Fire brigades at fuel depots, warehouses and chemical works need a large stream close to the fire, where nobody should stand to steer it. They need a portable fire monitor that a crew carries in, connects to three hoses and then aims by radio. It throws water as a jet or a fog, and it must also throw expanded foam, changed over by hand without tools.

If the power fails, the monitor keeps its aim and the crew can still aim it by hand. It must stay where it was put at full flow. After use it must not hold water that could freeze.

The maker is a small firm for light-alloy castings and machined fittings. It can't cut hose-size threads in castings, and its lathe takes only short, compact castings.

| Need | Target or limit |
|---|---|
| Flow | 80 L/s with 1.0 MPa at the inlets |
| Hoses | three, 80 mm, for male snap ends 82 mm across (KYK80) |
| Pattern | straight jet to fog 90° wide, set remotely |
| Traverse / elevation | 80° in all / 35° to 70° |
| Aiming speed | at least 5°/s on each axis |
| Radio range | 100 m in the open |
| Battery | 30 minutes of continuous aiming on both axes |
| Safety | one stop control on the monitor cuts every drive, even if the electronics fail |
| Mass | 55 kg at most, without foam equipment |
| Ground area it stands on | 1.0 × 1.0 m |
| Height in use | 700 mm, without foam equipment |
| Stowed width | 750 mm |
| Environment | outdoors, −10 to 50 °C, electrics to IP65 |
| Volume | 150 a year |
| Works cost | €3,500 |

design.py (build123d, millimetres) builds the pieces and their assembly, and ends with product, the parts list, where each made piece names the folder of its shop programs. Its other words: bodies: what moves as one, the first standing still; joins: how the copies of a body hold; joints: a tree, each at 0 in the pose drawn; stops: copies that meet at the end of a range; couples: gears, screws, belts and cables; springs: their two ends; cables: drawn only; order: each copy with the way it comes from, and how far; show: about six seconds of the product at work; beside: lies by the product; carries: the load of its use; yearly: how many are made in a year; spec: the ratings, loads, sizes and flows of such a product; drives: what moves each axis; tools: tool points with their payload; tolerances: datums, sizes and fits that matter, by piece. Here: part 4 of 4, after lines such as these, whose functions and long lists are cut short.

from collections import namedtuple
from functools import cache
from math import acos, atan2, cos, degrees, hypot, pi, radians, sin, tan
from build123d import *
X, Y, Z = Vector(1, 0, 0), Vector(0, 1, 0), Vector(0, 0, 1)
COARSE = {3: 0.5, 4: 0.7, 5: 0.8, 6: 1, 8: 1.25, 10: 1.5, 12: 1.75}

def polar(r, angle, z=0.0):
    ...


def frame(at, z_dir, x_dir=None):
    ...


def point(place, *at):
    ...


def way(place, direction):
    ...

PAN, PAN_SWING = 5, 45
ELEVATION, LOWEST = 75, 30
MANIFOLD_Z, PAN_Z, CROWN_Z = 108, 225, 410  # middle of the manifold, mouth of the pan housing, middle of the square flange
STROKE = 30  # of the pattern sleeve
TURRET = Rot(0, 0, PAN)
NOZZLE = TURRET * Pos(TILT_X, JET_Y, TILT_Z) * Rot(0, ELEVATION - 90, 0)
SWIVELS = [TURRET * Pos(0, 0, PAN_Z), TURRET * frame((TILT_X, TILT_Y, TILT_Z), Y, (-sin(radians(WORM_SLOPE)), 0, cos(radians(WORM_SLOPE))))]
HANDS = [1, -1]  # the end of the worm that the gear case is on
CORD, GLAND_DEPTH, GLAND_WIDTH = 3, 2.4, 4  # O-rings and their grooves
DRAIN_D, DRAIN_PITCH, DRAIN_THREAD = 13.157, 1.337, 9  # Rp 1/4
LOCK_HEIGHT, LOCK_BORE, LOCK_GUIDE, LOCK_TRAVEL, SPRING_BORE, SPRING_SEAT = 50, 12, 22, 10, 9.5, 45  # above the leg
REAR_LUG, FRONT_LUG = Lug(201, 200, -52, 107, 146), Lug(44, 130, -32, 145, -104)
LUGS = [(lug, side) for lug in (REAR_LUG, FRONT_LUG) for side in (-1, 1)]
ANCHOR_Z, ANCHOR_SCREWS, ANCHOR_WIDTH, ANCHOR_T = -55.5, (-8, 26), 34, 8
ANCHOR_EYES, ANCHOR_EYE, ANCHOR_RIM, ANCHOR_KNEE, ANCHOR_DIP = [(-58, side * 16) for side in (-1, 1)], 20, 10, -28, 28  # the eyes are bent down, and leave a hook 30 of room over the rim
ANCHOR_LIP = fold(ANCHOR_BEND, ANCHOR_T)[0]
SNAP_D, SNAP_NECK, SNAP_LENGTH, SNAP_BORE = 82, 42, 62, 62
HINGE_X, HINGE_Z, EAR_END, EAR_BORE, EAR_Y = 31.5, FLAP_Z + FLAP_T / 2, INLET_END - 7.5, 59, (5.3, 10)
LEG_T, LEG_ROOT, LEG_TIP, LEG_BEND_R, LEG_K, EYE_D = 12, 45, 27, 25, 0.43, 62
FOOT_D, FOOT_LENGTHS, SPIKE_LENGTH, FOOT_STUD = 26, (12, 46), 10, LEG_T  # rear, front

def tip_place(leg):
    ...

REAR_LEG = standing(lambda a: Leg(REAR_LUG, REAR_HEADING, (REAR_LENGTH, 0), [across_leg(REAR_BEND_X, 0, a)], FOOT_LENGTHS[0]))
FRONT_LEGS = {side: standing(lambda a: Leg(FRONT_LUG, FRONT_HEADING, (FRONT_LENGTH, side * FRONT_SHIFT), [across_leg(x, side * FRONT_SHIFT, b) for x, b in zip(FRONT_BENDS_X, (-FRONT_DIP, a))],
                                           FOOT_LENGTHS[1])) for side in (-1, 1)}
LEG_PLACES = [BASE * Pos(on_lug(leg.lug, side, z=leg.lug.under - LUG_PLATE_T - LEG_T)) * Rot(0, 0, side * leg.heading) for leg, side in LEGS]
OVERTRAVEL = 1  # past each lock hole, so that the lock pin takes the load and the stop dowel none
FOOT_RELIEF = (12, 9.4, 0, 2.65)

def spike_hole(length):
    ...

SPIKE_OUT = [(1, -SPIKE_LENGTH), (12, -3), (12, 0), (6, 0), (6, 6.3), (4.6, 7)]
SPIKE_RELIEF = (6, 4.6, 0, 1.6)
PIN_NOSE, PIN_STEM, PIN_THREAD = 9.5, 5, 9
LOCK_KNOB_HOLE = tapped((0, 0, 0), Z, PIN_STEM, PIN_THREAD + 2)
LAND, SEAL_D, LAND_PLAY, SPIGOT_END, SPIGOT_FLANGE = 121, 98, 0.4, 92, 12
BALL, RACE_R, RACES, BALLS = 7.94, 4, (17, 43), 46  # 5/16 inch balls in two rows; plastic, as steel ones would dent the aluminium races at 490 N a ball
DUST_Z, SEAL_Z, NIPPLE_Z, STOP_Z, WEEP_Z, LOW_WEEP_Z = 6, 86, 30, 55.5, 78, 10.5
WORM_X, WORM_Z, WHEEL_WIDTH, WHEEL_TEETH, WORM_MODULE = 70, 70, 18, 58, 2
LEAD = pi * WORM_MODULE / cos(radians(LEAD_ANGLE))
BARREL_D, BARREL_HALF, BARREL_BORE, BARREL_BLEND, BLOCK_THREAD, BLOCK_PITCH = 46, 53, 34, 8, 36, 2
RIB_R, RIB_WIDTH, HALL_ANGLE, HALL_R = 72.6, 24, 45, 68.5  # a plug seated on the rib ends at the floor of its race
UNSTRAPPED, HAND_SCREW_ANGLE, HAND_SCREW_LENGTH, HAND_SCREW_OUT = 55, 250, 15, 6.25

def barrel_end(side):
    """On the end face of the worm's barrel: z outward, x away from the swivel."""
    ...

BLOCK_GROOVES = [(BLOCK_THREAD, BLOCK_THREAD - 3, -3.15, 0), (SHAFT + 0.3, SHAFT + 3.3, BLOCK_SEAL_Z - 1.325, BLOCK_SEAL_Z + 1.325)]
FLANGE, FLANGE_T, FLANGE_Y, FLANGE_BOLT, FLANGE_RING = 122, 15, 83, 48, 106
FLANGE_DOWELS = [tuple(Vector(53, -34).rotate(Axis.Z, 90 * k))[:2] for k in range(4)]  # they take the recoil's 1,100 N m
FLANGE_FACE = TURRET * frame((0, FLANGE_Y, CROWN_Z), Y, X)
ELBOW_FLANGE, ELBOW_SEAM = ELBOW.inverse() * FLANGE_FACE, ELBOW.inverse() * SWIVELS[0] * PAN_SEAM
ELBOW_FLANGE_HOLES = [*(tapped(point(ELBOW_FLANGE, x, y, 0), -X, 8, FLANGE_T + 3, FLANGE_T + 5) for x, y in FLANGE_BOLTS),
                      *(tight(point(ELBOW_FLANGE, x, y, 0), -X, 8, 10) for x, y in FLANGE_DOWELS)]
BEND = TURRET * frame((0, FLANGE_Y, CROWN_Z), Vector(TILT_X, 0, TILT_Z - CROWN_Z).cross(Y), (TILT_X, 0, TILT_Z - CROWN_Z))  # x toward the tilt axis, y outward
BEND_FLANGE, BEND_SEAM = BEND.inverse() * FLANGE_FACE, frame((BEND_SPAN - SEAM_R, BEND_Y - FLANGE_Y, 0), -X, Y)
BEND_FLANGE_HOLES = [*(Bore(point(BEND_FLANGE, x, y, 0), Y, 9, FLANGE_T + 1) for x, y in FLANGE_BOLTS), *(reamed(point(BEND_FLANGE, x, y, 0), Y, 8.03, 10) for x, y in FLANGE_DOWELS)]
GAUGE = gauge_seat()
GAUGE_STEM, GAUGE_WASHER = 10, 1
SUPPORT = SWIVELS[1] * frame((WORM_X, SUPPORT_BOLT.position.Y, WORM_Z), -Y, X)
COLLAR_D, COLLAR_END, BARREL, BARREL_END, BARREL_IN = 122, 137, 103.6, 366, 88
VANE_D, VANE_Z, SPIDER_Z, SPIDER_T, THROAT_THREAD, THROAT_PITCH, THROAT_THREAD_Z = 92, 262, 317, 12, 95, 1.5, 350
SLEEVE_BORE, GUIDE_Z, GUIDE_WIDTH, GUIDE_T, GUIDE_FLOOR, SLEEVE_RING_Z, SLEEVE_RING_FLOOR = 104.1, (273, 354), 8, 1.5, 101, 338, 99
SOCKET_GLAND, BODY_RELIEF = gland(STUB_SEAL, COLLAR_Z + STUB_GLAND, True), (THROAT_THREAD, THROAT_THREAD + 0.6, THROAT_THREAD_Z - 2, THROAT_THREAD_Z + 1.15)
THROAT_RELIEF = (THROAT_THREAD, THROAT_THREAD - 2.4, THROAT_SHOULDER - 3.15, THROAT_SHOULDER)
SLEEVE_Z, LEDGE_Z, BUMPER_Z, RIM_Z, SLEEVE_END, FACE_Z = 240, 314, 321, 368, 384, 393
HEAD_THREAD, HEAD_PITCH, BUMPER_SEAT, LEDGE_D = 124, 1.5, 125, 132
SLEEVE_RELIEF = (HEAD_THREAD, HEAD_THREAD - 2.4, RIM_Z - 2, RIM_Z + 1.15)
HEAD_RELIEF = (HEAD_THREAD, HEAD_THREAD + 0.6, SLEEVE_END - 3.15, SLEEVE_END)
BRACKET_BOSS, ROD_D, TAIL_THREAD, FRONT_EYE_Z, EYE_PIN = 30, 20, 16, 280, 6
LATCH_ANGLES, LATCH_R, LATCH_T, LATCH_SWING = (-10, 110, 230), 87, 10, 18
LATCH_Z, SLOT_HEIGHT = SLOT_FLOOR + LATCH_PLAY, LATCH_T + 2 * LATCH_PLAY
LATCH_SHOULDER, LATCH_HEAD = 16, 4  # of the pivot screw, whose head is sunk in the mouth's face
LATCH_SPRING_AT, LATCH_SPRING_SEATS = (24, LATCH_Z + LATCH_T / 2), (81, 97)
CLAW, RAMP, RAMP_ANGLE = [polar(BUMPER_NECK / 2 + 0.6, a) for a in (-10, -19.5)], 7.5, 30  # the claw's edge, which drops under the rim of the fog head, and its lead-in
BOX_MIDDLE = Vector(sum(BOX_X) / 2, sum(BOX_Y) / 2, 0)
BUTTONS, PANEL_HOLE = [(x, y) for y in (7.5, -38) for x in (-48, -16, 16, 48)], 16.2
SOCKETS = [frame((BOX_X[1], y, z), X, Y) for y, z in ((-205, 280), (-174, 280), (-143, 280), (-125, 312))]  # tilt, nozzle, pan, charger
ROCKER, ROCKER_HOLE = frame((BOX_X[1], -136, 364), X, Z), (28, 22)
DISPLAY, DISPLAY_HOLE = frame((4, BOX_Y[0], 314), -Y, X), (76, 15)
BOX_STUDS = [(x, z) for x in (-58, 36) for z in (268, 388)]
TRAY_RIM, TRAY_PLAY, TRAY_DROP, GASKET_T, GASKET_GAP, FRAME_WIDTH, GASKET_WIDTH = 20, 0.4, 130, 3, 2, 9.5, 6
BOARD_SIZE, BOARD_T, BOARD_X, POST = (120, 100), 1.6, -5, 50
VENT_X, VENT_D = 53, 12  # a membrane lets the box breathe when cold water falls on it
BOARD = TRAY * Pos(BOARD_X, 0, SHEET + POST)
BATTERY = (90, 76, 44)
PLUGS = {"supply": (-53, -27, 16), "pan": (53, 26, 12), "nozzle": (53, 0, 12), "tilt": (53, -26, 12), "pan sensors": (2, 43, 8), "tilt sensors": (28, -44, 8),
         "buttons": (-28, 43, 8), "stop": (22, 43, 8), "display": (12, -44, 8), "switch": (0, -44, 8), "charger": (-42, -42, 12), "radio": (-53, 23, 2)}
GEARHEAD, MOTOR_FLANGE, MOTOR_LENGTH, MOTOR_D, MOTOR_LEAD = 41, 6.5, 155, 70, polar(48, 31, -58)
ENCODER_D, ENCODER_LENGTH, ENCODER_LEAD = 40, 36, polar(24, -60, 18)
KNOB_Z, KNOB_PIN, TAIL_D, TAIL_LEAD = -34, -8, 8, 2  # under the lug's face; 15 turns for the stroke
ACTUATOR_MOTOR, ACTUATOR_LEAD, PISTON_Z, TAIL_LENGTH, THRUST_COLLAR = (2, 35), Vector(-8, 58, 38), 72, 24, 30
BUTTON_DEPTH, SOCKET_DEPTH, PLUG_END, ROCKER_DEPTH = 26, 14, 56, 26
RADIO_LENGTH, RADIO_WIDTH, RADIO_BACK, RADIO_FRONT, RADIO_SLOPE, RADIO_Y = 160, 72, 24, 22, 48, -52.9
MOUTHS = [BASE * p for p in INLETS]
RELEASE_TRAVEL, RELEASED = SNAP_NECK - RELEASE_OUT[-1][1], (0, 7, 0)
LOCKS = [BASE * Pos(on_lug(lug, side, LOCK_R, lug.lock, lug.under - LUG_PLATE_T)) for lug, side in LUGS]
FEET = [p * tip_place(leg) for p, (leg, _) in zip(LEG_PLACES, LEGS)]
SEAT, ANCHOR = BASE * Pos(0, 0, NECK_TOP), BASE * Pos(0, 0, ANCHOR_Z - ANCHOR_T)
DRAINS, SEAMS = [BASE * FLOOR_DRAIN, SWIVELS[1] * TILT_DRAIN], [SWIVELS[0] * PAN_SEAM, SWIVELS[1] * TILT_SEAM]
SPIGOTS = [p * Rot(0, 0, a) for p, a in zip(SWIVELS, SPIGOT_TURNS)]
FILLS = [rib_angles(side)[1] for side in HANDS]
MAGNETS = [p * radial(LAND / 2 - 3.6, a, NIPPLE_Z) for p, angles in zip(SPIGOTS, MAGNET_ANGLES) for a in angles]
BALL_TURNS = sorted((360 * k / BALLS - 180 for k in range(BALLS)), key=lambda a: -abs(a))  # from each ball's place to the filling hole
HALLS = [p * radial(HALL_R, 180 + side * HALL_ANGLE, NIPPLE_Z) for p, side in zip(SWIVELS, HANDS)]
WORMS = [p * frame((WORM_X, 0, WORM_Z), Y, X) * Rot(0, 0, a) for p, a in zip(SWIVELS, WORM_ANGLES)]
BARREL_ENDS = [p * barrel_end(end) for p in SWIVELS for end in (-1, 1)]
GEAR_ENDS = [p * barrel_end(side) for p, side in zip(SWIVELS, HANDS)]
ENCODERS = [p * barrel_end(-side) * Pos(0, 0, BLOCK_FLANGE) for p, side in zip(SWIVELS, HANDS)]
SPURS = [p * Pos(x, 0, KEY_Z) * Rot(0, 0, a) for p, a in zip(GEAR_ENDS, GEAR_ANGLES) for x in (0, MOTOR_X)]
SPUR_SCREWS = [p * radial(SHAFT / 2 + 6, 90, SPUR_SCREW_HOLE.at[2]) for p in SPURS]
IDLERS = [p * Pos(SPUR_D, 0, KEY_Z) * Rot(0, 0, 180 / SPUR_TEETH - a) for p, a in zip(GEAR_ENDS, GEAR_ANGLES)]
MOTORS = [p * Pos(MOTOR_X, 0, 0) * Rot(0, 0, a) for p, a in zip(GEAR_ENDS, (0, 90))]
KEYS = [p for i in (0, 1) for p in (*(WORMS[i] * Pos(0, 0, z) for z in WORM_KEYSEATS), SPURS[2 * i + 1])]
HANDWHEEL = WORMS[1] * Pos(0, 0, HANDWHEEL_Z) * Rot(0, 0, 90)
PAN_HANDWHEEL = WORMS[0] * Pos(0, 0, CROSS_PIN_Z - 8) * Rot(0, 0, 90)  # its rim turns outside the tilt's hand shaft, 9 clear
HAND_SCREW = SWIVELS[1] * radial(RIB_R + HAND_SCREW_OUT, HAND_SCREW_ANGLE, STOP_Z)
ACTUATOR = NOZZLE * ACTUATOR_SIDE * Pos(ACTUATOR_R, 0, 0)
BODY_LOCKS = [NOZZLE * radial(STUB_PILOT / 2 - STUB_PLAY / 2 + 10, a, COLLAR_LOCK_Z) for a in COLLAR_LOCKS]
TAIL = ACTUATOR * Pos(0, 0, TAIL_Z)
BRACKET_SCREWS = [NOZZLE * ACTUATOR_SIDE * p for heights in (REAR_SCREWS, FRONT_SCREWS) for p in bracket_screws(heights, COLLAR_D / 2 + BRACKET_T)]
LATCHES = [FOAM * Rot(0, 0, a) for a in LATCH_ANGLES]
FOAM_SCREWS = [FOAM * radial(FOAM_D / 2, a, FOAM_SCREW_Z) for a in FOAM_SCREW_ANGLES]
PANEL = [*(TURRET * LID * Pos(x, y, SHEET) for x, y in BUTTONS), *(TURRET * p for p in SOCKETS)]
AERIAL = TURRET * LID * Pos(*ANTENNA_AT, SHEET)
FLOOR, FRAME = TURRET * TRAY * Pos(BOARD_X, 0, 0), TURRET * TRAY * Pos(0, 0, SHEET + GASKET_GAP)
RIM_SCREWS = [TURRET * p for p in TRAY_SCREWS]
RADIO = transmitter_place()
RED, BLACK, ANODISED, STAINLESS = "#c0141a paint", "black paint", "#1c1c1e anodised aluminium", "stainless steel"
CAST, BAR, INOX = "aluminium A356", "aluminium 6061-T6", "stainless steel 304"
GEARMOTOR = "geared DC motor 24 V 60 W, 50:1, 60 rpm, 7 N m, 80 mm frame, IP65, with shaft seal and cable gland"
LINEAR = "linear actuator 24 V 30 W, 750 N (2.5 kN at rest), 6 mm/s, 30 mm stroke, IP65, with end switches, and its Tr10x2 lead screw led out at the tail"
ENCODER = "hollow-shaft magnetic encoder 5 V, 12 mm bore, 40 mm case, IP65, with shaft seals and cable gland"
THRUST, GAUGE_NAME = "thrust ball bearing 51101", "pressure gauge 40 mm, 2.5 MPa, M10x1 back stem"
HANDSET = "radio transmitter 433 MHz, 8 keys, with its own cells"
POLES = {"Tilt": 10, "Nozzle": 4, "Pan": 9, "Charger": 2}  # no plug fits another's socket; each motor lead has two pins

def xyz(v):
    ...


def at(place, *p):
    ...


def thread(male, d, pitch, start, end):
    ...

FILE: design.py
def made(folder, material, finish, *threads, **more):
    return {"folder": folder, "material": material, "finish": finish, **({"threads": list(threads)} if threads else {}), **more}


def standard(name, finish=STAINLESS):
    return {"bought": name, "finish": finish}


def unit(name, material, finish, grams, *threads, **more):
    return {"bought": name, "material": material, "finish": finish, "grams": grams, **({"threads": list(threads)} if threads else {}), **more}


def seal(bore, cord=CORD):
    return {"bought": f"ORING {bore}x{cord}", "material": "rubber NBR", "finish": "black rubber"}

def foot_thread(leg):
    return thread(False, 12, COARSE[12], tip_place(leg).position, point(tip_place(leg), 0, 0, LEG_T))


def housing_threads(side):
    return [*(thread(False, BLOCK_THREAD, BLOCK_PITCH, barrel_end(end).position, point(barrel_end(end), 0, 0, -14)) for end in (-1, 1)),
            thread(False, 8, 1, *(polar(r, 180 + side * HALL_ANGLE, NIPPLE_Z) for r in (HALL_R, LAND / 2)))]


PIECES = {
    "Manifold": made("manifold", CAST, RED),
    "Rating plate": made("rating_plate", INOX, STAINLESS),
    "Inlet": made("inlet", BAR, ANODISED),
    "Release ring": made("release_ring", BAR, ANODISED),
    "Check flap": made("check_flap", INOX, STAINLESS),
    "Flap seal": made("flap_seal", "rubber NBR", "black rubber"),
    "Rear leg": made("rear_leg", "alloy steel 42CrMo4", BLACK, foot_thread(REAR_LEG)),
    "Left front leg": made("left_front_leg", "alloy steel 42CrMo4", BLACK, foot_thread(FRONT_LEGS[-1])),
    "Right front leg": made("right_front_leg", "alloy steel 42CrMo4", BLACK, foot_thread(FRONT_LEGS[1])),
    **{name: made(name.lower().replace(" ", "_"), "steel C45", BLACK, thread(True, 12, COARSE[12], FOOT_RELIEF[3], FOOT_STUD), thread(False, 6, 1, -length, spike_hole(length).tap - length))
       for name, length in zip(("Rear foot", "Front foot"), FOOT_LENGTHS)},
    "Spike": made("spike", "stainless steel 420", "blackened steel", thread(True, 6, 1, SPIKE_RELIEF[3], SPIKE_OUT[-1][1])),
    "Leg cap": made("leg_cap", "alloy steel 42CrMo4", RED),
    "Lock pin": made("lock_pin", "stainless steel 420", STAINLESS, thread(True, PIN_STEM, COARSE[PIN_STEM], LOCK_HEIGHT - 2, LOCK_HEIGHT + PIN_THREAD)),
    "Lock bush": made("lock_bush", "stainless steel 420", STAINLESS),
    "Lug plate": made("lug_plate", "stainless steel 420", "blackened steel"),
    "Lock spring": made("lock_spring", INOX, STAINLESS),
    "Lock knob": made("lock_knob", BAR, RED, thread(False, PIN_STEM, COARSE[PIN_STEM], 0, LOCK_KNOB_HOLE.tap)),
    "Anchor plate": made("anchor_plate", INOX, STAINLESS),
    "Spigot": made("spigot", BAR, RED),
    "Pan housing": made("pan_housing", CAST, RED, *housing_threads(HANDS[0])),
    "Tilt housing": made("tilt_housing", CAST, RED, *housing_threads(HANDS[1])),
    "Worm": made("worm", "stainless steel 420", STAINLESS),
    "Locking block": made("locking_block", BAR, "anodised aluminium", thread(True, BLOCK_THREAD, BLOCK_PITCH, -13, BLOCK_GROOVES[0][2])),
    "Gear plate": made("gear_plate", BAR, RED),
    "Gear case": made("gear_case", BAR, RED),
    "Spur gear": made("spur_gear", "steel C45", "steel"),
    "Idler": made("idler", "phosphor bronze", "bronze"),
    "Coupling": made("coupling", INOX, STAINLESS),
    "Hand shaft": made("hand_shaft", INOX, STAINLESS),
    "Shaft support": made("shaft_support", BAR, RED),
    "Lower elbow": made("lower_elbow", CAST, RED),
    "Return bend": made("return_bend", CAST, RED),
    "Outlet elbow": made("outlet_elbow", CAST, RED),
    "Nozzle body": made("nozzle_body", BAR, ANODISED, thread(False, THROAT_THREAD, THROAT_PITCH, BODY_RELIEF[3], BARREL_END)),
    "Straightener": made("straightener", "aluminium 6063-T6", ANODISED),
    "Spider": made("spider", INOX, STAINLESS),
    "Stem": made("stem", INOX, STAINLESS),
    "Throat": made("throat", BAR, ANODISED, thread(True, THROAT_THREAD, THROAT_PITCH, THROAT_THREAD_Z, THROAT_RELIEF[2])),
    "Baffle": made("baffle", BAR, "#55585c anodised aluminium"),
    "Pattern sleeve": made("pattern_sleeve", BAR, ANODISED, thread(True, HEAD_THREAD, HEAD_PITCH, SLEEVE_RELIEF[3], SLEEVE_END)),
    "Fog head": made("fog_head", BAR, ANODISED, thread(False, HEAD_THREAD, HEAD_PITCH, RIM_Z, HEAD_RELIEF[2])),
    "Head bumper": made("head_bumper", "rubber EPDM", "black rubber"),
    "Rear bracket": made("rear_bracket", BAR, ANODISED),
    "Front bracket": made("front_bracket", BAR, ANODISED),
    "Foam collar": made("foam_collar", BAR, ANODISED),
    "Foam tube": made("foam_tube", INOX, STAINLESS),
    "Foam cone": made("foam_cone", INOX, STAINLESS),
    "Foam mouth": made("foam_mouth", INOX, STAINLESS),
    "Latch": made("latch", BAR, ANODISED),
    "Latch spring": made("latch_spring", INOX, STAINLESS),
    "Box shell": made("box_shell", INOX, STAINLESS),
    "Box top": made("box_top", INOX, STAINLESS),
    "Box frame": made("box_frame", INOX, STAINLESS),
    "Box gasket": made("box_gasket", "foam", "black rubber"),
    "Tray": made("tray", INOX, STAINLESS),
    "Battery strap": made("battery_strap", INOX, STAINLESS),
    "Box bracket": made("box_bracket", "aluminium 5052-H32", BLACK),
    "Board": made("board", "FR4", "green plastic"),

    "Inlet O-ring": seal(68), "Seat O-ring": seal(99), "Stub O-ring": seal(95), "Dust seal": seal(116), "Water seal": seal(93), "Shaft seal": seal(11.6, 2),
    "Flange O-ring": seal(FLANGE_RING - CORD), "Sleeve O-ring": seal(SLEEVE_RING_FLOOR),
    **{name: standard(size) for name, size in {
        "Flap pin": "ISO2338 3x20", "Anchor screw": "ISO4762 M10x20, thread lock", "Seat screw": "ISO4017 M8x30, thread lock",
        "Seat dowel": "ISO2338 6x18", "Clocking dowel": "ISO2338 3x10", "Wheel dowel": "ISO2338 4x18", "Sleeve screw": "ISO4026 M8x10, thread lock", "Actuator nut": "ISO4035 M16x1.5, thread lock",
        "Stop screw": "ISO4026 M8x16, thread lock", "Limit switch nut": "ISO4035 M8x1", "Bearing inner ring": "BEARING 6001", "Bearing outer ring": "BEARING 6001", "Plate screw": "ISO4762 M5x16, thread lock",
        "Motor bolt": "ISO4762 M5x55, thread lock", "Gear screw": "ISO4026 M4x6, thread lock", "Idler pin": "ISO2338 10x40", "Case screw": "ISO4762 M5x16, thread lock", "Encoder screw": "ISO4762 M3x40, thread lock",
        "Cross pin": "ISO2338 4x20", "Handwheel pin": "ISO2338 4x28", "Handwheel screw": "ISO4762 M6x12, thread lock", "Flange dowel": "ISO2338 8x18", "Flange bolt": "ISO4762 M8x25, thread lock",
        "Support bolt": "ISO4762 M8x30, thread lock", "Nozzle lock screw": "ISO4026 M6x10, thread lock", "Stem nut": "ISO4032 M10, thread lock", "Lock nut": "ISO4035 M10", "Dome nut": "DIN1587 M10",
        "Bracket screw": "ISO4762 M4x10, thread lock", "Knob pin": "ISO2338 3x16", "Rod screw": "ISO4762 M6x35, thread lock", "Foam screw": "ISO7380 M5x8, thread lock", "Clinch nut": "CLINCH M3",
        "Tray screw": "ISO7380 M3x8, thread lock", "Floor screw": "ISO7380 M3x8, thread lock", "Board screw": "ISO7380 M3x8, thread lock", "Box stud": "STUD M5x30", "Box nut": "ISO7040 M5",
        "Bracket bolt": "ISO4762 M6x25, thread lock"}.items()},
    "Pivot screw": standard("ISO10642 M12x65, 10.9, thread lock", "zinc steel"),
    "Leg stop": standard("ISO2338 6x32, hardened"),  # ISO 8734, which has the same sizes
    **dict.fromkeys(("Inlet dowel", "Nozzle dowel"), standard("ISO2338 6x45")),  # ISO 8733, the same with a thread to draw it out by
    "Floor washer": standard("NYLON M3", "white plastic"),  # seals its screw
    "Limit magnet": standard("MAGNET 6x3", "nickel"),
    "Main switch": unit("rocker switch 24 V 10 A, IP67, snap-in with gasket, 28 x 22", "PA6", "red plastic", 14),
    "Worm wheel": unit("throated worm wheel, module 2, 58 teeth, for a one-start right-hand worm of 24 mm, bored 98 with four pin holes", "phosphor bronze", "bronze", 515),
    "Drain valve": unit("automatic drain valve R1/4, open under 0.3 bar, thread sealant", INOX, STAINLESS, 25, thread(True, DRAIN_D, DRAIN_PITCH, 0, -DRAIN_THREAD)),
    "Guide ring": unit("split guide ring 104 x 101 x 8", "PTFE", "#8a6a3c plastic", 8, flexible=True),
    "Vent": unit("membrane vent M12x1.5 with O-ring, IP67", "PA6", "black plastic", 3, thread(True, VENT_D, 1.5, 0, -10)),
    "Vent nut": unit("gland lock nut M12x1.5", "PA6", "black plastic", 1, thread(False, VENT_D, 1.5, 0, 5)),
    "Ball": unit("bearing ball 5/16 inch, polyamide-imide", "PPS-GF40", "#6b5a22 plastic", 0.37),
    "Grease nipple": unit("grease nipple DIN 71412 M6", "brass C360", "brass", 4, thread(True, 6, 1, 0, -6)),
    "Ball plug": unit("screw plug DIN 908 M10x1", INOX, STAINLESS, 7, thread(True, 10, 1, 0, -8)),
    "Limit switch": unit("Hall switch M8x1, 5 to 24 V, NPN, IP67", INOX, STAINLESS, 12, thread(True, 8, 1, 0, -22)),
    "Shim": unit("shim ring DIN 988 12x17x1", "spring steel", "steel", 1),
    "Leg shim": unit("shim ring DIN 988 22x30x1.5, picked from 0.1 to 2.2", "stainless spring steel 301", STAINLESS, 4),
    "Thrust shaft washer": unit(THRUST, "bearing steel 100Cr6", "steel", 14),
    "Thrust housing washer": unit(THRUST, "bearing steel 100Cr6", "steel", 8),
    "Gearhead": unit(GEARMOTOR, "aluminium A380", "#45484c paint", 570),
    "Motor": unit(GEARMOTOR, "mild steel S235", "aluminium", 1300),
    "Motor cover": unit(GEARMOTOR, "PVC", "black plastic", 90),
    "Motor shaft": unit(GEARMOTOR, "steel C45", "steel", 60),
    "Key": unit("parallel key DIN 6885 A 4x4x18", "steel C45", "steel", 2),
    "Case seal": unit("radial shaft seal DIN 3760 AS 12x22x4, stainless spring", "rubber NBR", "black rubber", 3),
    "Blanking plug": unit("sealing end cap VK 22x4", "rubber NBR", "black rubber", 3),
    "Encoder": unit(ENCODER, "PA6-GF30", "black plastic", 60),
    "Encoder hub": unit(ENCODER, BAR, "aluminium", 17),
    "Pan handwheel": unit("two-spoke handwheel 125 mm with folding handle, 12 bore 21 deep", "PA6-GF30", "black plastic", 210),
    "Hand screw": unit("stainless star knob 40 mm with M8 x 15 stud, A2-70, nylon patch", INOX, STAINLESS, 100, thread(True, 8, 1.25, 0, -HAND_SCREW_LENGTH)),
    "Support bush": unit("plain bush 14x18x15", "sintered bronze", "bronze", 11),
    "Handwheel": unit("two-spoke handwheel 125 mm with folding handle, 14 bore", "PA6-GF30", "black plastic", 210),
    "Handwheel washer": unit("wide washer ISO 7093 M6", INOX, STAINLESS, 3),
    "Gauge": unit(GAUGE_NAME, INOX, STAINLESS, 90, thread(True, 10, 1, 0, -GAUGE_STEM)),
    "Gauge washer": unit("sealing ring DIN 7603 A 10x13.5x1", "aluminium 1050-H14", "aluminium", 0.2),
    "Gauge dial": unit(GAUGE_NAME, "aluminium 5052-H32", "white paint", 5),
    "Override knob": unit("star knob 40 mm, 8 bore", "bakelite", "black plastic", 30),
    "Actuator": unit(LINEAR, BAR, "aluminium", 670, thread(True, TAIL_THREAD, 1.5, 0, -TAIL_LENGTH)),
    "Actuator screw": unit(LINEAR, INOX, STAINLESS, 85),
    "Actuator rod": unit(LINEAR, BAR, STAINLESS, 90),
    "Latch screw": unit("shoulder screw 5 x 16, M4, thread lock", INOX, STAINLESS, 5, thread(True, 4, 0.7, -LATCH_SHOULDER, -LATCH_SHOULDER - 7)),
    "Push button": unit("push button 16 mm, momentary, 24 V 2 A, IP67, with O-ring", INOX, STAINLESS, 14, thread(True, 16, 1, 0, -12)),
    "Stop button": unit("push button 16 mm, latching, normally closed, 24 V 2 A, IP67, with O-ring", INOX, STAINLESS, 14, thread(True, 16, 1, 0, -12)),
    **{f"{name} socket": unit(f"round panel socket M16, {poles} pins of 5 A, IP67, with O-ring", "zinc", "chrome", 10, thread(True, 16, 1, 0, -9), thread(True, 16, 1, 2, 8)) for name, poles in POLES.items()},
    "Panel nut": unit("panel nut M16x1", "brass C360", "chrome", 3, thread(False, 16, 1, 0, 3)),
    **{f"{name} plug": unit(f"round cable plug M16, {POLES[name]} pins of 5 A, IP67", "zinc", "chrome", 16, thread(False, 16, 1, 2.5, 8)) for name in ("Tilt", "Nozzle", "Pan")},
    "Plug boot": unit("strain relief boot for a 10 mm plug tail, adhesive-lined", "PVC", "black plastic", 3),
    "Socket cap": unit("sealing cap M16 on a chain, IP67", "zinc", "chrome", 7, thread(False, 16, 1, 2.5, 8)),
    "Display": unit("LED battery meter 24 V, IP65, snap-in with gasket, 76 x 15", "ABS", "#3a0c0c plastic", 18),
    "Antenna socket": unit("SMA bulkhead socket, IP67, with O-ring and pigtail", "brass C360", "brass", 4, thread(True, 6.35, 0.706, 0, -10), thread(True, 6.35, 0.706, 2, 8)),
    "Antenna nut": unit("SMA panel nut 1/4-36", "brass C360", "brass", 0.4, thread(False, 6.35, 0.706, 0, 2)),
    "Antenna": unit("whip antenna 433 MHz, SMA", "ABS", "black plastic", 10, thread(False, 6.35, 0.706, 2.5, 8)),
    "Battery": unit("Li-ion battery pack 7S1P 21700, 25.2 V 5 Ah, 20 A, with protection board and thermistor", "PVC", "blue plastic", 560),
    "Board post": unit("hexagon spacer M3 x 50, female both ends", "brass C360", "brass", 10, thread(False, 3, 0.5, 0, 9), thread(False, 3, 0.5, POST, POST - 9)),
    "Box spacer": unit("spacer sleeve 5.3x10x15", INOX, STAINLESS, 7),
    "Bracket spacer": unit("spacer sleeve 6.4x12x10", INOX, STAINLESS, 6),
    "Transmitter": unit(HANDSET, "ABS", "black plastic", 220),
    "Transmitter front": unit(HANDSET, "ABS", "#74aee6 plastic", 80),
    "Transmitter keys": unit(HANDSET, "silicone", "black rubber", 10),
}


def named(name, count=1, lot=0):
    """The copies of a piece that belong to one of several like assemblies."""
    return [f"{name}-{lot * count + k + 1}" for k in range(count)]


def some(lot, **counts):
    return [copy for name, count in counts.items() for copy in named(name.replace("_", " "), count, lot)]


AXES, LEG_NAMES = ("pan", "tilt"), ("left rear", "right rear", "left front", "right front")
HOUSINGS, LEG_COPIES = ["Pan housing-1", "Tilt housing-1"], ["Rear leg-1", "Rear leg-2", "Left front leg-1", "Right front leg-1"]
FOOT_COPIES = [*named("Rear foot", 2), *named("Front foot", 2)]
JOURNALS, PANEL_COPIES = ["Spigot-1", "Outlet elbow-1"], [*named("Push button", 7), "Stop button-1", *(f"{name} socket-1" for name in POLES)]
PLUG_COPIES = ["Tilt plug-1", "Nozzle plug-1", "Pan plug-1"]
BOX_SET = dict(Box_shell=1, Box_top=1, Box_frame=1, Box_gasket=1, Panel_nut=12, Plug_boot=3, Socket_cap=1, Main_switch=1, Display=1, Antenna_socket=1, Antenna_nut=1, Antenna=1, Tray=1, Vent=1,
               Vent_nut=1, Battery=1, Battery_strap=1, Clinch_nut=6, Board_post=4, Board=1, Tray_screw=4, Floor_washer=6, Floor_screw=6, Board_screw=4, Box_stud=4, Box_spacer=4, Box_nut=4,
               Box_bracket=1, Bracket_spacer=3, Bracket_bolt=3)
HANDSET_PARTS = some(0, Transmitter=1, Transmitter_front=1, Transmitter_keys=1)
BODIES = {
    "base": ["Manifold-1"],
    "turret": [*HOUSINGS, "Lower elbow-1", "Return bend-1", "Flange O-ring-1", "Case seal-1", "Blanking plug-1", "Shaft support-1", "Support bush-1", "Support bolt-1", "Gauge washer-1", "Gauge-1", "Gauge dial-1",
               "Drain valve-2", "Hand screw-1", *HANDSET_PARTS, *PANEL_COPIES, *PLUG_COPIES, *some(0, Clocking_dowel=2, Flange_dowel=4, Flange_bolt=3, **BOX_SET),
               *(copy for i in (0, 1) for copy in some(i, Ball=2 * BALLS, Ball_plug=2, Stop_screw=1, Grease_nipple=1, Limit_switch=1, Limit_switch_nut=1, Bearing_outer_ring=2, Thrust_housing_washer=2,
                                                       Locking_block=2, Shaft_seal=2, Gear_plate=1, Plate_screw=4, Gearhead=1, Motor=1, Motor_cover=1, Motor_bolt=4, Idler_pin=1, Gear_case=1,
                                                       Case_screw=3, Encoder=1, Encoder_screw=2))],
    "nozzle": ["Outlet elbow-1", "Nozzle body-1", *some(1, Dust_seal=1, Water_seal=1, Limit_magnet=2, Worm_wheel=1, Wheel_dowel=4),
               *some(0, Nozzle_dowel=2, Nozzle_lock_screw=2, Guide_ring=2, Straightener=1, Spider=1, Stem=1, Stem_nut=1, Throat=1, Baffle=1, Lock_nut=1, Dome_nut=1, Rear_bracket=1,
                     Bracket_screw=4, Actuator=1, Actuator_nut=1), "Stub O-ring-1", "Sleeve O-ring-1"],
    "sleeve": ["Pattern sleeve-1", "Fog head-1", "Head bumper-1", "Sleeve screw-1", "Front bracket-1", "Actuator rod-1", "Rod screw-1", *named("Bracket screw", 4, 1)],
    "pattern screw": ["Actuator screw-1", "Override knob-1", "Knob pin-1"],
}
for i, axis in enumerate(AXES):
    BODIES[f"{axis} worm"] = [*some(i, Worm=1, Bearing_inner_ring=2, Shim=2, Thrust_shaft_washer=2, Encoder_hub=1), *named("Key", 3, i)[:2], *some(2 * i, Spur_gear=1, Gear_screw=1)]
    BODIES[f"{axis} idler"] = named("Idler", 1, i)
    BODIES[f"{axis} motor shaft"] = [*named("Motor shaft", 1, i), named("Key", 3, i)[2], *some(2 * i + 1, Spur_gear=1, Gear_screw=1)]
BODIES["pan worm"] += ["Pan handwheel-1", "Cross pin-1"]
BODIES["tilt worm"] += ["Coupling-1", "Cross pin-2", "Cross pin-3", "Hand shaft-1", "Handwheel-1", "Handwheel pin-1", "Handwheel washer-1", "Handwheel screw-1"]
for i, name in enumerate(LEG_NAMES):
    BODIES[f"{name} leg"] = [LEG_COPIES[i], FOOT_COPIES[i], f"Spike-{i + 1}"]
    BODIES[f"{name} lock"] = some(i, Lock_pin=1, Lock_knob=1)
for i in range(3):
    BODIES[f"flap {i + 1}"], BODIES[f"release ring {i + 1}"], BODIES[f"latch {i + 1}"] = some(i, Check_flap=1, Flap_seal=1), some(i, Release_ring=1), some(i, Latch=1)

JOINS = [["Rating plate-1", "Manifold-1", "glue"], ["Lower elbow-1", HOUSINGS[0], "weld"], ["Return bend-1", HOUSINGS[1], "weld"], ["Foam tube-1", "Foam cone-1", "weld"],
         ["Foam cone-1", "Foam mouth-1", "weld"], ["Support bush-1", "Shaft support-1", "press"], ["Knob pin-1", "Actuator screw-1", "press"], ["Cross pin-1", "Worm-1", "press"],
         ["Cross pin-2", "Coupling-1", "press"], ["Cross pin-3", "Coupling-1", "press"], ["Handwheel pin-1", "Hand shaft-1", "press"], ["Case seal-1", "Gear case-1", "press"], ["Blanking plug-1", "Gear case-2", "press"],
         ["Box shell-1", "Box top-1", "weld"], ["Main switch-1", "Box shell-1", "snap"], ["Display-1", "Box shell-1", "snap"],
         *(["Box frame-1", wall, "weld"] for wall in ("Box shell-1", "Box top-1")), ["Box gasket-1", "Box frame-1", "glue"], *([f"Plug boot-{n}", plug, "glue"] for n, plug in enumerate(PLUG_COPIES, 1)),
         ["Head bumper-1", "Pattern sleeve-1", "press"], *([copy, "Nozzle body-1", "press"] for copy in named("Nozzle dowel", 2)),
         *([f"Clocking dowel-{n}", housing, "press"] for n, housing in enumerate(HOUSINGS, 1)), *([copy, "Manifold-1", "glue"] for copy in named("Lock bush", 4)),
         *(["Transmitter-1", other, "rests"] for other in ("Motor cover-1", "Box bracket-1", "Lower elbow-1")),
         *([copy, "Manifold-1", "press"] for copy in some(0, Leg_stop=4, Inlet_dowel=6, Seat_dowel=1)), *([copy, "Lower elbow-1", "press"] for copy in named("Flange dowel", 4)),
         *([copy, "Box top-1", "press"] for copy in named("Box stud", 4)), *([copy, "Tray-1" if k < 4 else "Battery strap-1", "press"] for k, copy in enumerate(named("Clinch nut", 6))),
         *(join for n in (1, 2, 3) for join in ([f"Flap seal-{n}", f"Check flap-{n}", "glue"], [f"Flap pin-{n}", f"Inlet-{n}", "press"])),
         *([copy, JOURNALS[i], "glue"] for i in (0, 1) for copy in named("Limit magnet", 2, i)),
         *([copy, JOURNALS[i], "press"] for i in (0, 1) for copy in some(i, Worm_wheel=1, Wheel_dowel=4)),
         *([f"Bearing inner ring-{2 * n}", f"Worm-{n}", "press"] for n in (1, 2)),
         *([f"Idler pin-{n}", f"Gear plate-{n}", "press"] for n in (1, 2))]
# threads of made pieces that take a medium-strength locking compound
JOINS += [*([copy, HOUSINGS[k // 2], "glue"] for k, copy in enumerate(named("Locking block", 4))), ["Throat-1", "Nozzle body-1", "glue"], ["Fog head-1", "Pattern sleeve-1", "glue"],
          *([*pair, "glue"] for i, foot in enumerate(FOOT_COPIES) for pair in (some(i, Lock_knob=1, Lock_pin=1), (foot, LEG_COPIES[i]), (f"Spike-{i + 1}", foot)))]


def joint(name, kind, on, moves, place, axis=Z, **more):
    return {"name": name, "type": kind, "on": on, "moves": moves, "at": at(place), "axis": xyz(way(place, axis)), **more}


FLAP_SWING = 75
JOINTS = [joint("pan", "hinge", "base", "turret", SWIVELS[0] * Pos(0, 0, NIPPLE_Z), range=[-PAN_SWING - PAN, PAN_SWING - PAN]),
          joint("tilt", "hinge", "turret", "nozzle", SWIVELS[1] * Pos(0, 0, NIPPLE_Z), range=[LOWEST - ELEVATION, 0]),
          joint("pattern", "slide", "nozzle", "sleeve", NOZZLE * Pos(0, 0, GUIDE_Z[0]), range=[0, STROKE]),
          joint("pattern screw", "hinge", "nozzle", "pattern screw", TAIL)]
STOPS = [*({"joint": j["name"], "at": end, "between": [f"Stop screw-{n}", JOURNALS[n - 1]]} for n, j in enumerate(JOINTS[:2], 1) for end in j["range"]),
         *({"joint": "pattern", "at": end, "between": ["Actuator rod-1", "Actuator-1"]} for end in (0, STROKE))]
COUPLES, SPRINGS = [{"follows": "pattern screw", "drive": "pattern", "ratio": -360 / TAIL_LEAD, "between": ["Actuator screw-1", "Actuator rod-1"], "unit": True}], []
for i, axis in enumerate(AXES):
    JOINTS += [joint(f"{axis} {name}", "hinge", "turret", f"{axis} {name}", place, Z * side)
               for name, place, side in (("worm", WORMS[i], 1), ("idler", IDLERS[i], HANDS[i]), ("motor shaft", SPURS[2 * i + 1], HANDS[i]))]
    COUPLES += [{"follows": f"{axis} worm", "drive": axis, "ratio": HANDS[i] * WHEEL_TEETH, "between": some(i, Worm=1, Worm_wheel=1)},
                {"follows": f"{axis} idler", "drive": f"{axis} worm", "ratio": -1, "between": [f"Idler-{i + 1}", f"Spur gear-{2 * i + 1}"]},
                {"follows": f"{axis} motor shaft", "drive": f"{axis} idler", "ratio": -1, "between": [f"Spur gear-{2 * i + 2}", f"Idler-{i + 1}"]}]
for i, (name, (lug, side)) in enumerate(zip(LEG_NAMES, LUGS)):
    swing = [min(0, side * lug.fold) - OVERTRAVEL, max(0, side * lug.fold) + OVERTRAVEL]
    first = {f"{LEG_NAMES[i - 2]} lock": LOCK_TRAVEL, f"{LEG_NAMES[i - 2]} leg": side * REAR_LUG.fold} if lug is FRONT_LUG else {}  # the rear leg folds first
    JOINTS += [joint(f"{name} lock", "slide", "base", f"{name} lock", LOCKS[i], range=[0, LOCK_TRAVEL]),
               joint(f"{name} leg", "hinge", "base", f"{name} leg", LEG_PLACES[i], range=swing, after={**first, f"{name} lock": LOCK_TRAVEL},
                     holds_by=[f"Lock pin-{i + 1}", LEG_COPIES[i]])]
    STOPS += [*({"joint": f"{name} leg", "at": end, "between": [LEG_COPIES[i], f"Leg stop-{i + 1}"]} for end in swing),
              {"joint": f"{name} lock", "at": 0, "between": [f"Lock knob-{i + 1}", f"Lock bush-{i + 1}"]}, {"joint": f"{name} lock", "at": LOCK_TRAVEL, "between": [f"Lock pin-{i + 1}", f"Lock bush-{i + 1}"]}]
    SPRINGS += [{"copy": f"Lock spring-{i + 1}", "from": [f"{name} lock", at(LOCKS[i], 0, 0, LOCK_GUIDE)], "to": ["base", at(LOCKS[i], 0, 0, SPRING_SEAT)]}]
for i, n in enumerate((1, 2, 3)):
    JOINTS += [joint(f"flap {n}", "hinge", "base", f"flap {n}", MOUTHS[i] * Pos(HINGE_X, 0, HINGE_Z), -Y, range=[0, FLAP_SWING], holds_by="load"),
               joint(f"release ring {n}", "slide", "base", f"release ring {n}", MOUTHS[i], range=[-RELEASED[i], RELEASE_TRAVEL - RELEASED[i]], holds_by="hand"),
               joint(f"latch {n}", "hinge", "base", f"latch {n}", LATCHES[i] * Pos(LATCH_R, 0, LATCH_Z), range=[0, LATCH_SWING])]
    STOPS += [{"joint": f"flap {n}", "at": 0, "between": [f"Flap seal-{n}", f"Inlet-{n}"]},
              *({"joint": f"release ring {n}", "at": end - RELEASED[i], "between": [f"Release ring-{n}", other]} for end, other in ((0, "Manifold-1"), (RELEASE_TRAVEL, f"Inlet-{n}"))),
              *({"joint": f"latch {n}", "at": end, "between": [f"Latch-{n}", "Foam collar-1"]} for end in (0, LATCH_SWING))]
    SPRINGS += [{"copy": f"Latch spring-{n}", "from": ["base", at(LATCHES[i], LATCH_SPRING_SEATS[0], *LATCH_SPRING_AT)], "to": [f"latch {n}", at(LATCHES[i], LATCH_SPRING_SEATS[1], *LATCH_SPRING_AT)]}]


def put(copies, place=Location(), direction=Z, travel=40, **more):
    return {"put": [copies] if isinstance(copies, str) else list(copies), "from": xyz(way(place, direction)), "travel": travel, **more}


def moved_in(copies, place, *moves):
    """Straight moves, from its place outward."""
    return {"put": [copies] if isinstance(copies, str) else list(copies), "path": [xyz(way(place, move)) for move in moves]}


def each(copies, places, direction=Z, travel=25):
    return [put(copy, place, direction, travel) for copy, place in zip(copies, places)]


def group(name, first, *steps):
    return {"group": name, "steps": [{"put": [first] if isinstance(first, str) else first}, *steps]}


def base_steps():
    steps = [{"put": ["Manifold-1"]}, put("Rating plate-1")]
    for i, (n, p) in enumerate(zip((1, 2, 3), MOUTHS)):
        steps += [group(f"flap {n}", f"Check flap-{n}", put(f"Flap seal-{n}", p)),
                  group(f"inlet {n}", f"Inlet-{n}", put(f"Release ring-{n}", p, -Z, 90), put(f"Inlet O-ring-{n}", p, -Z, 25), put(f"@flap {n}", p, -Z, 20), put(f"Flap pin-{n}", p, Y, 40)),
                  put(f"@inlet {n}", p, Z, 60), put(named("Inlet dowel", 2, i), direction=-Z, travel=50)]
    steps += [put("Drain valve-1", direction=-Z, travel=15), put(named("Lock bush", 4), direction=-Z, travel=55), put(named("Lock spring", 4), direction=-Z, travel=60),
              put(named("Lock pin", 4), direction=-Z, travel=70), put(named("Lock knob", 4), travel=30), put(named("Leg stop", 4), direction=-Z), put(named("Lug plate", 4), direction=-Z, travel=20)]
    for i, name in enumerate(LEG_NAMES):
        steps += [group(f"{name} leg", LEG_COPIES[i], put(FOOT_COPIES[i], FEET[i], -Z), put(f"Spike-{i + 1}", FEET[i], -Z)), put(f"@{name} leg", direction=-Z)]
    return [*steps, put(named("Leg shim", 4), direction=-Z, travel=10), put(named("Leg cap", 4), direction=-Z, travel=50), put(named("Pivot screw", 4), direction=-Z, travel=70),
            put("Anchor plate-1", direction=-Z), put(named("Anchor screw", 2), direction=-Z),
            put("Seat dowel-1", travel=15), journal_group(0, put("Seat O-ring-1", direction=-Z, travel=20)), put("@pan journal"), put(named("Seat screw", 8))]


def journal_group(i, *more):
    p, n = SPIGOTS[i], i + 1
    return group(f"{AXES[i]} journal", JOURNALS[i], put(f"Dust seal-{n}", p, Z, 100), *each(named("Limit magnet", 2, i), MAGNETS[2 * i:]),
                 put(named("Wheel dowel", 4, i), p, Z, 50), put(f"Worm wheel-{n}", p, Z, 40), put(f"Water seal-{n}", p, Z, 15), *more)


def swivel_steps(i):
    """Balls, each rolled round from the filling hole; then the worm, its bearings and its drive."""
    p, gears, n = SWIVELS[i], GEAR_ENDS[i], i + 1
    steps = [put(copy, p, polar(1, FILLS[i]), 25, turn={"at": at(p), "axis": xyz(way(p, Z)), "angle": round(angle, 3)}) for copy, angle in zip(named("Ball", 2 * BALLS, i), 2 * BALL_TURNS)]
    steps += [put(named("Ball plug", 2, i), p, polar(1, FILLS[i]), 25), put(some(i, Stop_screw=1, Grease_nipple=1), p, -X, 25), put(f"Limit switch-{n}", HALLS[i], Z, 20),
              put(f"Limit switch nut-{n}", HALLS[i], Z, 25), group(f"{AXES[i]} worm", f"Worm-{n}", put(some(2 * i + 1, Bearing_inner_ring=1, Bearing_outer_ring=1), WORMS[i], Z, 100)),
              put(f"@{AXES[i]} worm", WORMS[i], Z, 150, lead=round(LEAD, 4), at=at(WORMS[i])), put(some(2 * i, Bearing_inner_ring=1, Bearing_outer_ring=1), WORMS[i], -Z, 100)]
    for k in (2 * i, 2 * i + 1):
        end = BARREL_ENDS[k]
        steps += [put(some(k, Shim=1), end, Z, 100), put(some(k, Thrust_shaft_washer=1, Thrust_housing_washer=1), end, Z, 100),
                  group(f"block {k + 1}", f"Locking block-{k + 1}", put(f"Shaft seal-{k + 1}", end, Z, 10)), put(f"@block {k + 1}", end, Z, 100)]
    keys, spurs, screws = named("Key", 3, i), named("Spur gear", 2, i), named("Gear screw", 2, i)
    return [*steps, *each(keys[:2], KEYS[3 * i:], X, 8), put(some(i, Encoder=1, Encoder_hub=1), ENCODERS[i], Z, 75), put(named("Encoder screw", 2, i), ENCODERS[i], Z, 45),
            group(f"{AXES[i]} drive", f"Gear plate-{n}", put(f"Idler pin-{n}", gears, Z, 20), put(some(i, Gearhead=1, Motor=1, Motor_cover=1, Motor_shaft=1), gears, -Z, 45),
                  put(named("Motor bolt", 4, i), gears, -Z, 60), put(keys[2], KEYS[3 * i + 2], X, 8), put(spurs[1], gears, Z, 30), put(screws[1], SPUR_SCREWS[2 * i + 1], Z, 12)),
            put(f"@{AXES[i]} drive", gears, Z, 80), put(named("Plate screw", 4, i), gears, Z, 25), put(spurs[0], gears, Z, 60), put(screws[0], SPUR_SCREWS[2 * i], Z, 12),
            put(f"Idler-{n}", gears, Z, 40), put(f"Gear case-{n}", gears, Z, 70), put(named("Case screw", 3, i), gears, Z, 45)]


def nozzle_steps():
    p, screws = NOZZLE, named("Bracket screw", 8)
    return [group("sleeve", "Pattern sleeve-1", put("Head bumper-1", p, Z, 70), put("Fog head-1", p, Z, 20)),
            group("stem", "Spider-1", put("Stem-1", p), put("Stem nut-1", p, -Z, 20)),
            group("actuator", ["Actuator-1", "Actuator rod-1", "Actuator screw-1"], put("Rear bracket-1", p, -Z, 70), put("Actuator nut-1", p, -Z, 45), put("Override knob-1", p, -Z, 25),
                  put("Knob pin-1", TAIL, X, 20)),
            group("nozzle", "Nozzle body-1", put("Stub O-ring-1", p, -Z, 45), put("Guide ring-1", p, Z, 100), put("Sleeve O-ring-1", p, Z, 35), put("Guide ring-2", p, Z, 20), put("Straightener-1", p, Z, 110),
                  put("@stem", p, Z, 65), put("Throat-1", p, Z, 80), put("Baffle-1", p), put("Lock nut-1", p, Z, 25), put("Dome nut-1", p, Z, 20), put("@sleeve", p, Z, 180),
                  put("Sleeve screw-1", ACTUATOR, X, 15), put("Front bracket-1", ACTUATOR, X), *each(screws[4:], BRACKET_SCREWS[4:]), put("@actuator", p, -Z, 50),
                  *each(screws[:4], BRACKET_SCREWS), put("Rod screw-1", ACTUATOR, X))]


def box_steps():
    nuts = named("Clinch nut", 6)
    return [group("strap", "Battery strap-1", put(nuts[4:], travel=10)),
            group("tray", "Tray-1", *each(nuts[:4], RIM_SCREWS, -Z, 10), put("Vent-1", direction=-Z, travel=15), put("Vent nut-1", travel=12), put("Battery-1", travel=30), put("@strap", travel=50),
                  put(named("Board post", 4), travel=25), put(named("Floor washer", 6), direction=-Z, travel=5), put(named("Floor screw", 6), direction=-Z, travel=12), put("Board-1"), put(named("Board screw", 4), travel=12)),
            group("box", "Box top-1", put(named("Box stud", 4), TURRET, -Y, 35), put("Box shell-1", TURRET, -Y, 150), put("Box frame-1", direction=-Z, travel=30),
                  put("Box gasket-1", direction=-Z, travel=30), *each(PANEL_COPIES, PANEL, Z, 30), *each(named("Panel nut", 11), PANEL, -Z, 28), moved_in("Panel nut-12", TURRET, X * -28, Y * -40),
                  put("Main switch-1", TURRET, X, 30), put("Display-1", TURRET, -Y, 15), put("Antenna socket-1", AERIAL, Z, 15), put("Antenna nut-1", AERIAL, -Z, 12),
                  put("Antenna-1", AERIAL, Z, 10), put("Socket cap-1", TURRET, X, 10),
                  put("@tray", direction=-Z, travel=TRAY_DROP), *each(named("Tray screw", 4), RIM_SCREWS, Z, 12), put(named("Box spacer", 4), TURRET, Y, 30)),
            put(named("Bracket spacer", 3), TURRET, -Y), put("Box bracket-1", TURRET, -Y), put(named("Bracket bolt", 3), TURRET, -Y), put("@box", TURRET, -Y),
            *(moved_in(copy, TURRET, Y * 10, X * x + Z * (z - PAN_Z - 90)) for copy, (x, z) in zip(named("Box nut", 4), BOX_STUDS)),
            put(PLUG_COPIES, TURRET, X, 10), put(named("Plug boot", 3), TURRET, X, 10)]


ORDER = [*base_steps(), group("lower weldment", HOUSINGS[0], put("Clocking dowel-1", travel=15), put("Lower elbow-1", travel=20)), put("@lower weldment", travel=100), *swivel_steps(0),
         put("Case seal-1", GEAR_ENDS[0], Z, 35), put("Flange O-ring-1", FLANGE_FACE, Z, 10), put(named("Flange dowel", 4), FLANGE_FACE, Z, 15),
         journal_group(1), group("upper weldment", HOUSINGS[1], put("Clocking dowel-2", SEAMS[1], Z, 15), put("Return bend-1", SEAMS[1], Z, 20)),
         group("upper works", "@upper weldment", put("Drain valve-2", DRAINS[1], Z, 15), put("@tilt journal", SWIVELS[1], -Z, 100), *swivel_steps(1), put("Blanking plug-1", GEAR_ENDS[1], Z, 10), put("Hand screw-1", HAND_SCREW, Z, 20), put("Gauge washer-1", BEND * GAUGE, Z, 5),
               put(["Gauge-1", "Gauge dial-1"], BEND * GAUGE, Z, 14)),
         put("@upper works", TURRET, Y, 15), put(named("Flange bolt", 3), FLANGE_FACE, Z, 28),
         group("support", "Shaft support-1", put("Support bush-1", SUPPORT, Z, 20)), moved_in("@support", TURRET, Y * 3, X * -50, Z * 200), moved_in("Support bolt-1", TURRET, Y * 32, X * -60 + Z * 60),
         put("Coupling-1", WORMS[1], Z, 30), put("Cross pin-2", WORMS[1], X, 22), put("Hand shaft-1", WORMS[1], Z, 360), put("Cross pin-3", WORMS[1], X, 22),
         put("Handwheel-1", HANDWHEEL), put("Handwheel pin-1", HANDWHEEL, Y, 32), put("Handwheel washer-1", HANDWHEEL, Z, 10), put("Handwheel screw-1", HANDWHEEL, Z, 20),
         put("Pan handwheel-1", PAN_HANDWHEEL, Z, 30), put("Cross pin-1", WORMS[0], X, 25),
         *box_steps(), *nozzle_steps(), put("@nozzle", NOZZLE, Z, 45), put(named("Nozzle dowel", 2), NOZZLE, -X, 60), *each(named("Nozzle lock screw", 2), BODY_LOCKS),
         put(HANDSET_PARTS, travel=60),
         group("foam pipe", "Foam tube-1", put("Foam cone-1"), put("Foam mouth-1")),
         group("foam tube", "Foam collar-1", *each(named("Latch spring", 3), LATCHES, X, 20), *each(named("Latch", 3), LATCHES, X, 35),
               put(named("Latch screw", 3), direction=-Z, travel=30), put("@foam pipe"), *each(named("Foam screw", 4), FOAM_SCREWS)), put("@foam tube")]

def lead(d, finish, *stations):
    """Stations: body, place, point, and the direction at an end; elsewhere it runs from the point before to the one after."""
    points = [point(s[1], Vector(s[2])) for s in stations]
    ways = [way(s[1], s[3]) if len(s) > 3 else (points[min(k + 1, len(points) - 1)] - p).normalized() + (p - points[max(k - 1, 0)]).normalized() for k, (s, p) in enumerate(zip(stations, points))]
    return {"d": d, "finish": finish, "through": [[s[0], xyz(p), xyz(w.normalized())] for s, p, w in zip(stations, points, ways)]}


def past(*points):
    return [("turret", TURRET, p) for p in points]


def into(place, lead_end):
    """A lead that leaves its case square to the axis."""
    return ("turret", place, lead_end, -Vector(lead_end.X, lead_end.Y))


def from_plug(k):
    return ("turret", TURRET * SOCKETS[k], Z * PLUG_END, Z)


def onto_board(name, shift=0):
    """Down onto one pin of a plug, whose row of pins runs along the nearest edge."""
    x, y, high = PLUGS[name]
    row = Y if BOARD_SIZE[0] / 2 - abs(x) < BOARD_SIZE[1] / 2 - abs(y) else X
    pin = Vector(x, y, BOARD_T + high) + row * shift
    return [("turret", TURRET * BOARD, pin + Z * 10), ("turret", TURRET * BOARD, pin, -Z)]


def behind_panel(place, depth, x=0):
    return [("turret", place, (x, 0, -depth), -Z), ("turret", place, (x, 0, -depth - 6))]


def behind_socket(k, x=0):
    return [("turret", TURRET * SOCKETS[k], (x, 0, -SOCKET_DEPTH), -Z), *(("turret", TURRET * SOCKETS[k], (x, up, -SOCKET_DEPTH - 6)) for up in (12, 34, 60))]


def tied(side):
    return ("turret", TIE, (side * CONDUIT / 2, 0, 0), Z)


def hall_lead(i):
    return ("turret", HALLS[i], Z * (LAND / 2 + 25.7 - HALL_R), -Z)


def battery_lead(y):
    return [("turret", FLOOR, (-BATTERY[0] / 2, y, 30), -X), ("turret", FLOOR, (-BOARD_SIZE[0] / 2 - 3, y, 42)), ("turret", FLOOR, (-BOARD_SIZE[0] / 2 - 3, y, 70))]


def service_loop(first, last, lane):
    """A loose turn between the lid and the board, from the bearing of one station to that of the other."""
    start, end = (degrees(atan2(p.Y, p.X)) for p in (point(TURRET.inverse() * s[1], Vector(s[2])) - BOX_MIDDLE for s in (first, last)))
    sweep = LOOP_SWEEP + (end - start - LOOP_SWEEP) % 360
    return past(*(BOX_MIDDLE + polar(LOOP_R + lane / 2, start + sweep * k / 8, LOOP_TOP - LOOP_FALL * k / 8) for k in range(1, 8)))


# each lead from a panel to the board has a service loop: with all plugs in, the tray hangs TRAY_DROP lower, and the board 58 under the box's mouth
LOOP_R, LOOP_SWEEP, LOOP_TOP, LOOP_FALL = 32, 300, 368, 24
PAIR, XH_PITCH = (("red plastic", -2), ("black plastic", 2)), 2.5
HARNESS = [*((2, finish, behind_socket(k, x), onto_board(name, x)) for k, name in enumerate(("tilt", "nozzle", "pan")) for finish, x in PAIR),
           *((2, "grey plastic", behind_socket(k), onto_board(name)) for k, name in ((0, "tilt sensors"), (2, "pan sensors"))),
           *((2, finish, behind_socket(3, x)[:2] + past((44, -128 + x, 340)), onto_board("charger", 2 * x)) for finish, x in PAIR),
           *((1.6, "red plastic", behind_panel(TURRET * ROCKER, ROCKER_DEPTH, 2 * x), onto_board("switch", x * XH_PITCH / 4)) for _, x in PAIR),
           *((1.6, "white plastic", behind_panel(p, BUTTON_DEPTH), onto_board("buttons")) for p in PANEL[:len(BUTTONS) - 1]),
           *((1.6, "yellow plastic", behind_panel(PANEL[len(BUTTONS) - 1], BUTTON_DEPTH, x), onto_board("stop", x * XH_PITCH / 2)) for _, x in PAIR),
           *((1.2, finish, behind_panel(TURRET * DISPLAY, 11, 2 * x)[:1] + past((4 + 2 * x, -226, 322), (4 + 2 * x, -226, 350)), onto_board("display", x / 2)) for finish, x in PAIR),
           (1.8, "black plastic", behind_panel(AERIAL, 10), onto_board("radio"))]
CONDUIT, TIE = 8, TURRET * frame((71, 155, 181), (-1, 0.15, 0), (-0.15, -1, 0))
TILT_CONDUIT = [from_plug(0), *past((158, -185, 240), (150, -120, 225), (152, -20, 215), (166, 50, 192), (158, 97, 183), (121, 143, 181)), tied(-1), *past((5, 163, 182), (-45, 150, 197), (-95, 138, 222))]
ACTUATOR_SLEEVE = [("nozzle", TAIL, ACTUATOR_LEAD + Vector(-16, 24, -10), (1, -0.4, 0.6)), ("nozzle", TAIL, ACTUATOR_LEAD, -Y)]  # shrunk over the conduit's end
PAN_CONDUIT = [from_plug(2), *past((158, -118, 250), (165, -75, 240))]
# Rails:  pack, 25.2 V (29.4 full), 15 A: through its protection board to J1 (pad 2 plus, pad 1 minus, as the XT30 is marked) and fuse F1.
#         It is charged from the charger socket by J12, fuse F2 and a diode, so that the socket's pins are dead.
#         24 V, 1 A: from the pack by fuse F3, a diode against a reversed pack, and the main switch (J11).
#         5 V, 0.5 A: converter U1, for encoders and Hall switches.  3.3 V, 0.3 A: regulator U2, for controller U3 and radio U4.
#         Drives, 24 V, 15 A: from the pack by relays K1 and K2 (16 A each) in series. Both coils are fed through the main switch and the stop button (J13), so that either cuts all drives, whatever
#         the controller does, and even if one relay's contacts have welded. The controller closes each coil's return by a transistor. At a start a resistor first drains what the bridges store; then
#         K1 closes alone. Voltage between the relays before that shows K1 stuck, and voltage behind K2 after it shows K2 stuck: in either case the controller goes no further.
# Pan motor (3.5 A): bridge U6, which chops at 4.7 A also at a start or stall; J2, pan socket, pan conduit.  Its encoder and limit switch: J5, by the same socket and conduit.
# Tilt motor (the same): bridge U7, J4, tilt socket, tilt conduit.  Its encoder and limit switch: J6, by the same socket and conduit.
# Actuator (1.3 A; end switches inside): bridge U5, which chops at 2.9 A; J3, nozzle socket, nozzle conduit.  All three at their limits take 12.3 A.
# Seven buttons: J7.  Battery meter: J8.  Antenna: J9.  Worms and lead screw hold their places, so there are no brakes; at rest each bridge is open, so that its handwheel turns.
# The sensors' leads run inside the conduits and are drawn on the same line until they branch off
CABLES = [
    lead(CONDUIT, STAINLESS, *TILT_CONDUIT, *past((-165, 148, 248), (-208, 180, 257)), into(MOTORS[1], MOTOR_LEAD)),
    lead(CONDUIT, STAINLESS, from_plug(1), *past((160, -150, 238), (140, -100, 215), (140, -20, 205), (153, 48, 190), (146, 92, 184), (114, 135, 182)), tied(1),
         *past((5, 151, 184), (-45, 120, 190), (-95, 45, 190), (-110, 12, 225)), ("nozzle", NOZZLE, (92, 10, 120)), *ACTUATOR_SLEEVE),
    lead(CONDUIT + 2, "black rubber", *ACTUATOR_SLEEVE),
    lead(CONDUIT, STAINLESS, *PAN_CONDUIT, *past((184, -42, 238), (200, -14, 250)), into(MOTORS[0], MOTOR_LEAD)),
    lead(3, "black rubber", *PAN_CONDUIT, *past((140, -60, 240), (100, -70, 250)), into(ENCODERS[0], ENCODER_LEAD)),
    lead(3, "black rubber", *PAN_CONDUIT, *past((135, -62, 234), (60, -85, 234), (-45, -90, 236), (-73, -76, 246)), hall_lead(0)),
    lead(3, "black rubber", *TILT_CONDUIT, *past((-140, 146, 255), (-162, 150, 280)), into(ENCODERS[1], ENCODER_LEAD)),
    lead(3, "black rubber", *TILT_CONDUIT[:-1], *past((-75, 92, 180), (-100, 78, 138)), hall_lead(1)),
    *(lead(3, finish, *battery_lead(y), *onto_board("supply", shift)) for finish, y, shift in (("red plastic", -12, 2.5), ("black plastic", -26, -2.5))),
    *(lead(d, finish, *start, *service_loop(start[-1], plug[0], k), *plug) for k, (d, finish, start, plug) in enumerate(HARNESS)),
    # the tie round the two long conduits, the chain of the charger socket's cap, and the transmitter's lanyard
    lead(1.4, "white plastic", *(("turret", TIE, polar(CONDUIT / 2 + 0.7, a) + X * (side * CONDUIT / 2), polar(1, a + 90)) for side, a in ((1, 270), (1, 0), (1, 90), (-1, 90), (-1, 180), (-1, 270), (1, 270)))),
    lead(1.5, STAINLESS, ("turret", TURRET * SOCKETS[3], Z * 16, Z), *past((92, -126, 302), (88, -129, 284), (80, -131, 290)), ("turret", TURRET * SOCKETS[3], (-3, -9, 1.5), Y)),
    lead(4, "black fabric", ("turret", RADIO, (22, -RADIO_WIDTH / 2, 12), -Y), *past((84, 12, 345), (78, 48, 342), (118, 86, 343), (132, 68, 343), (112, 16, 340)),
         ("turret", RADIO, (16, -RADIO_WIDTH / 2, 12), Y)),
]


def dowelled(flange, inward, d):
    """The square flange's four dowel holes are reamed in the set-up that faces it, and held close, so that all go in and share the torque."""
    holes = [at(flange, x, y, inward) for x, y in FLANGE_DOWELS]
    return {"datums": [at(flange, FLANGE / 2 - 3, 0, 0), holes[0], holes[2]], "features": [{"at": p, "d": d, "position": 0.02} for p in holes]}


product = {
    "name": "Portable remote fire monitor",
    "yearly": 150,
    "pieces": PIECES, "bodies": BODIES, "joins": JOINS, "joints": JOINTS, "stops": STOPS, "couples": COUPLES, "springs": SPRINGS,
    # 7 N m at the gearhead, 58:1 at the worm and 38% through worm, gears and seals; the board cuts off at the peak. Recoil, seals and balls ask 110 N m of the pan
    "drives": [*({"joint": axis, "by": some(i, Motor=1, Motor_shaft=1), "rated": 150, "peak": 200, "speed": 6.2} for i, axis in enumerate(AXES)),
               {"joint": "pattern", "by": ["Actuator-1", "Actuator rod-1"], "rated": 750, "peak": 1000, "speed": 6}],
    "tools": [{"on": "Pattern sleeve-1", "at": at(NOZZLE, 0, 0, FACE_Z), "payload_kg": 4}],  # the foam tube
    "cables": CABLES,
    "tolerances": {"Lower elbow": dowelled(ELBOW_FLANGE, -5, ELBOW_FLANGE_HOLES[-1].d), "Return bend": dowelled(BEND_FLANGE, 5, BEND_FLANGE_HOLES[-1].d)},
    "order": ORDER,
    "beside": ["Foam collar-1"],
    "show": [{"move": {f"flap {n}": FLAP_SWING for n in (1, 2, 3)}, "seconds": 0.4}, {"move": {"pan": -35, "tilt": -45}, "seconds": 2}, {"move": {"pattern": STROKE}, "seconds": 0.8},
             {"move": {"pan": 15, "tilt": -25}, "seconds": 2}, {"move": {"pan": 0, "tilt": 0, "pattern": 0}, "seconds": 1.2}],
    "carries": [{"on": ["Nozzle body-1"], "newtons": 3600, "way": xyz(way(NOZZLE, -Z))}],  # recoil at 80 L/s and 1.0 MPa
    "spec": {"grams": 48000, "volts": 24, "watts": 150, "use": "outdoor", "ip": 65, "celsius": [-10, 50],
             "loads": [*({"in": copy, "bar": 10} for copy in ("Manifold-1", "Spigot-1", "Lower elbow-1", "Return bend-1", "Tilt housing-1", "Outlet elbow-1", "Nozzle body-1")),
                       *({"on": "Anchor plate-1", "newtons": 3100, "way": xyz(pull), "at": at(ANCHOR * ANCHOR_LIP, Vector(*eye, ANCHOR_T / 2) + pull * (ANCHOR_EYE / 2))}
                         for eye, pull in zip(ANCHOR_EYES, (polar(1, 180 + PAN_SWING), polar(1, 180 - PAN_SWING)))),
                       {"on": "Latch-1", "newtons": 720, "way": [0, 0, -1], "at": at(LATCHES[0], (CLAW[0] + CLAW[1]) / 2 + Vector(2, 0, LATCH_Z + LATCH_T))}],
             "flows": [{"of": "water", "bar": 10, "in": at(MOUTHS[1], 0, 0, SNAP_NECK), "out": at(NOZZLE, 42, 0, FACE_Z - 4), "open": {f"flap {n}": FLAP_SWING for n in (1, 2, 3)}, "bore": 6}]},
}
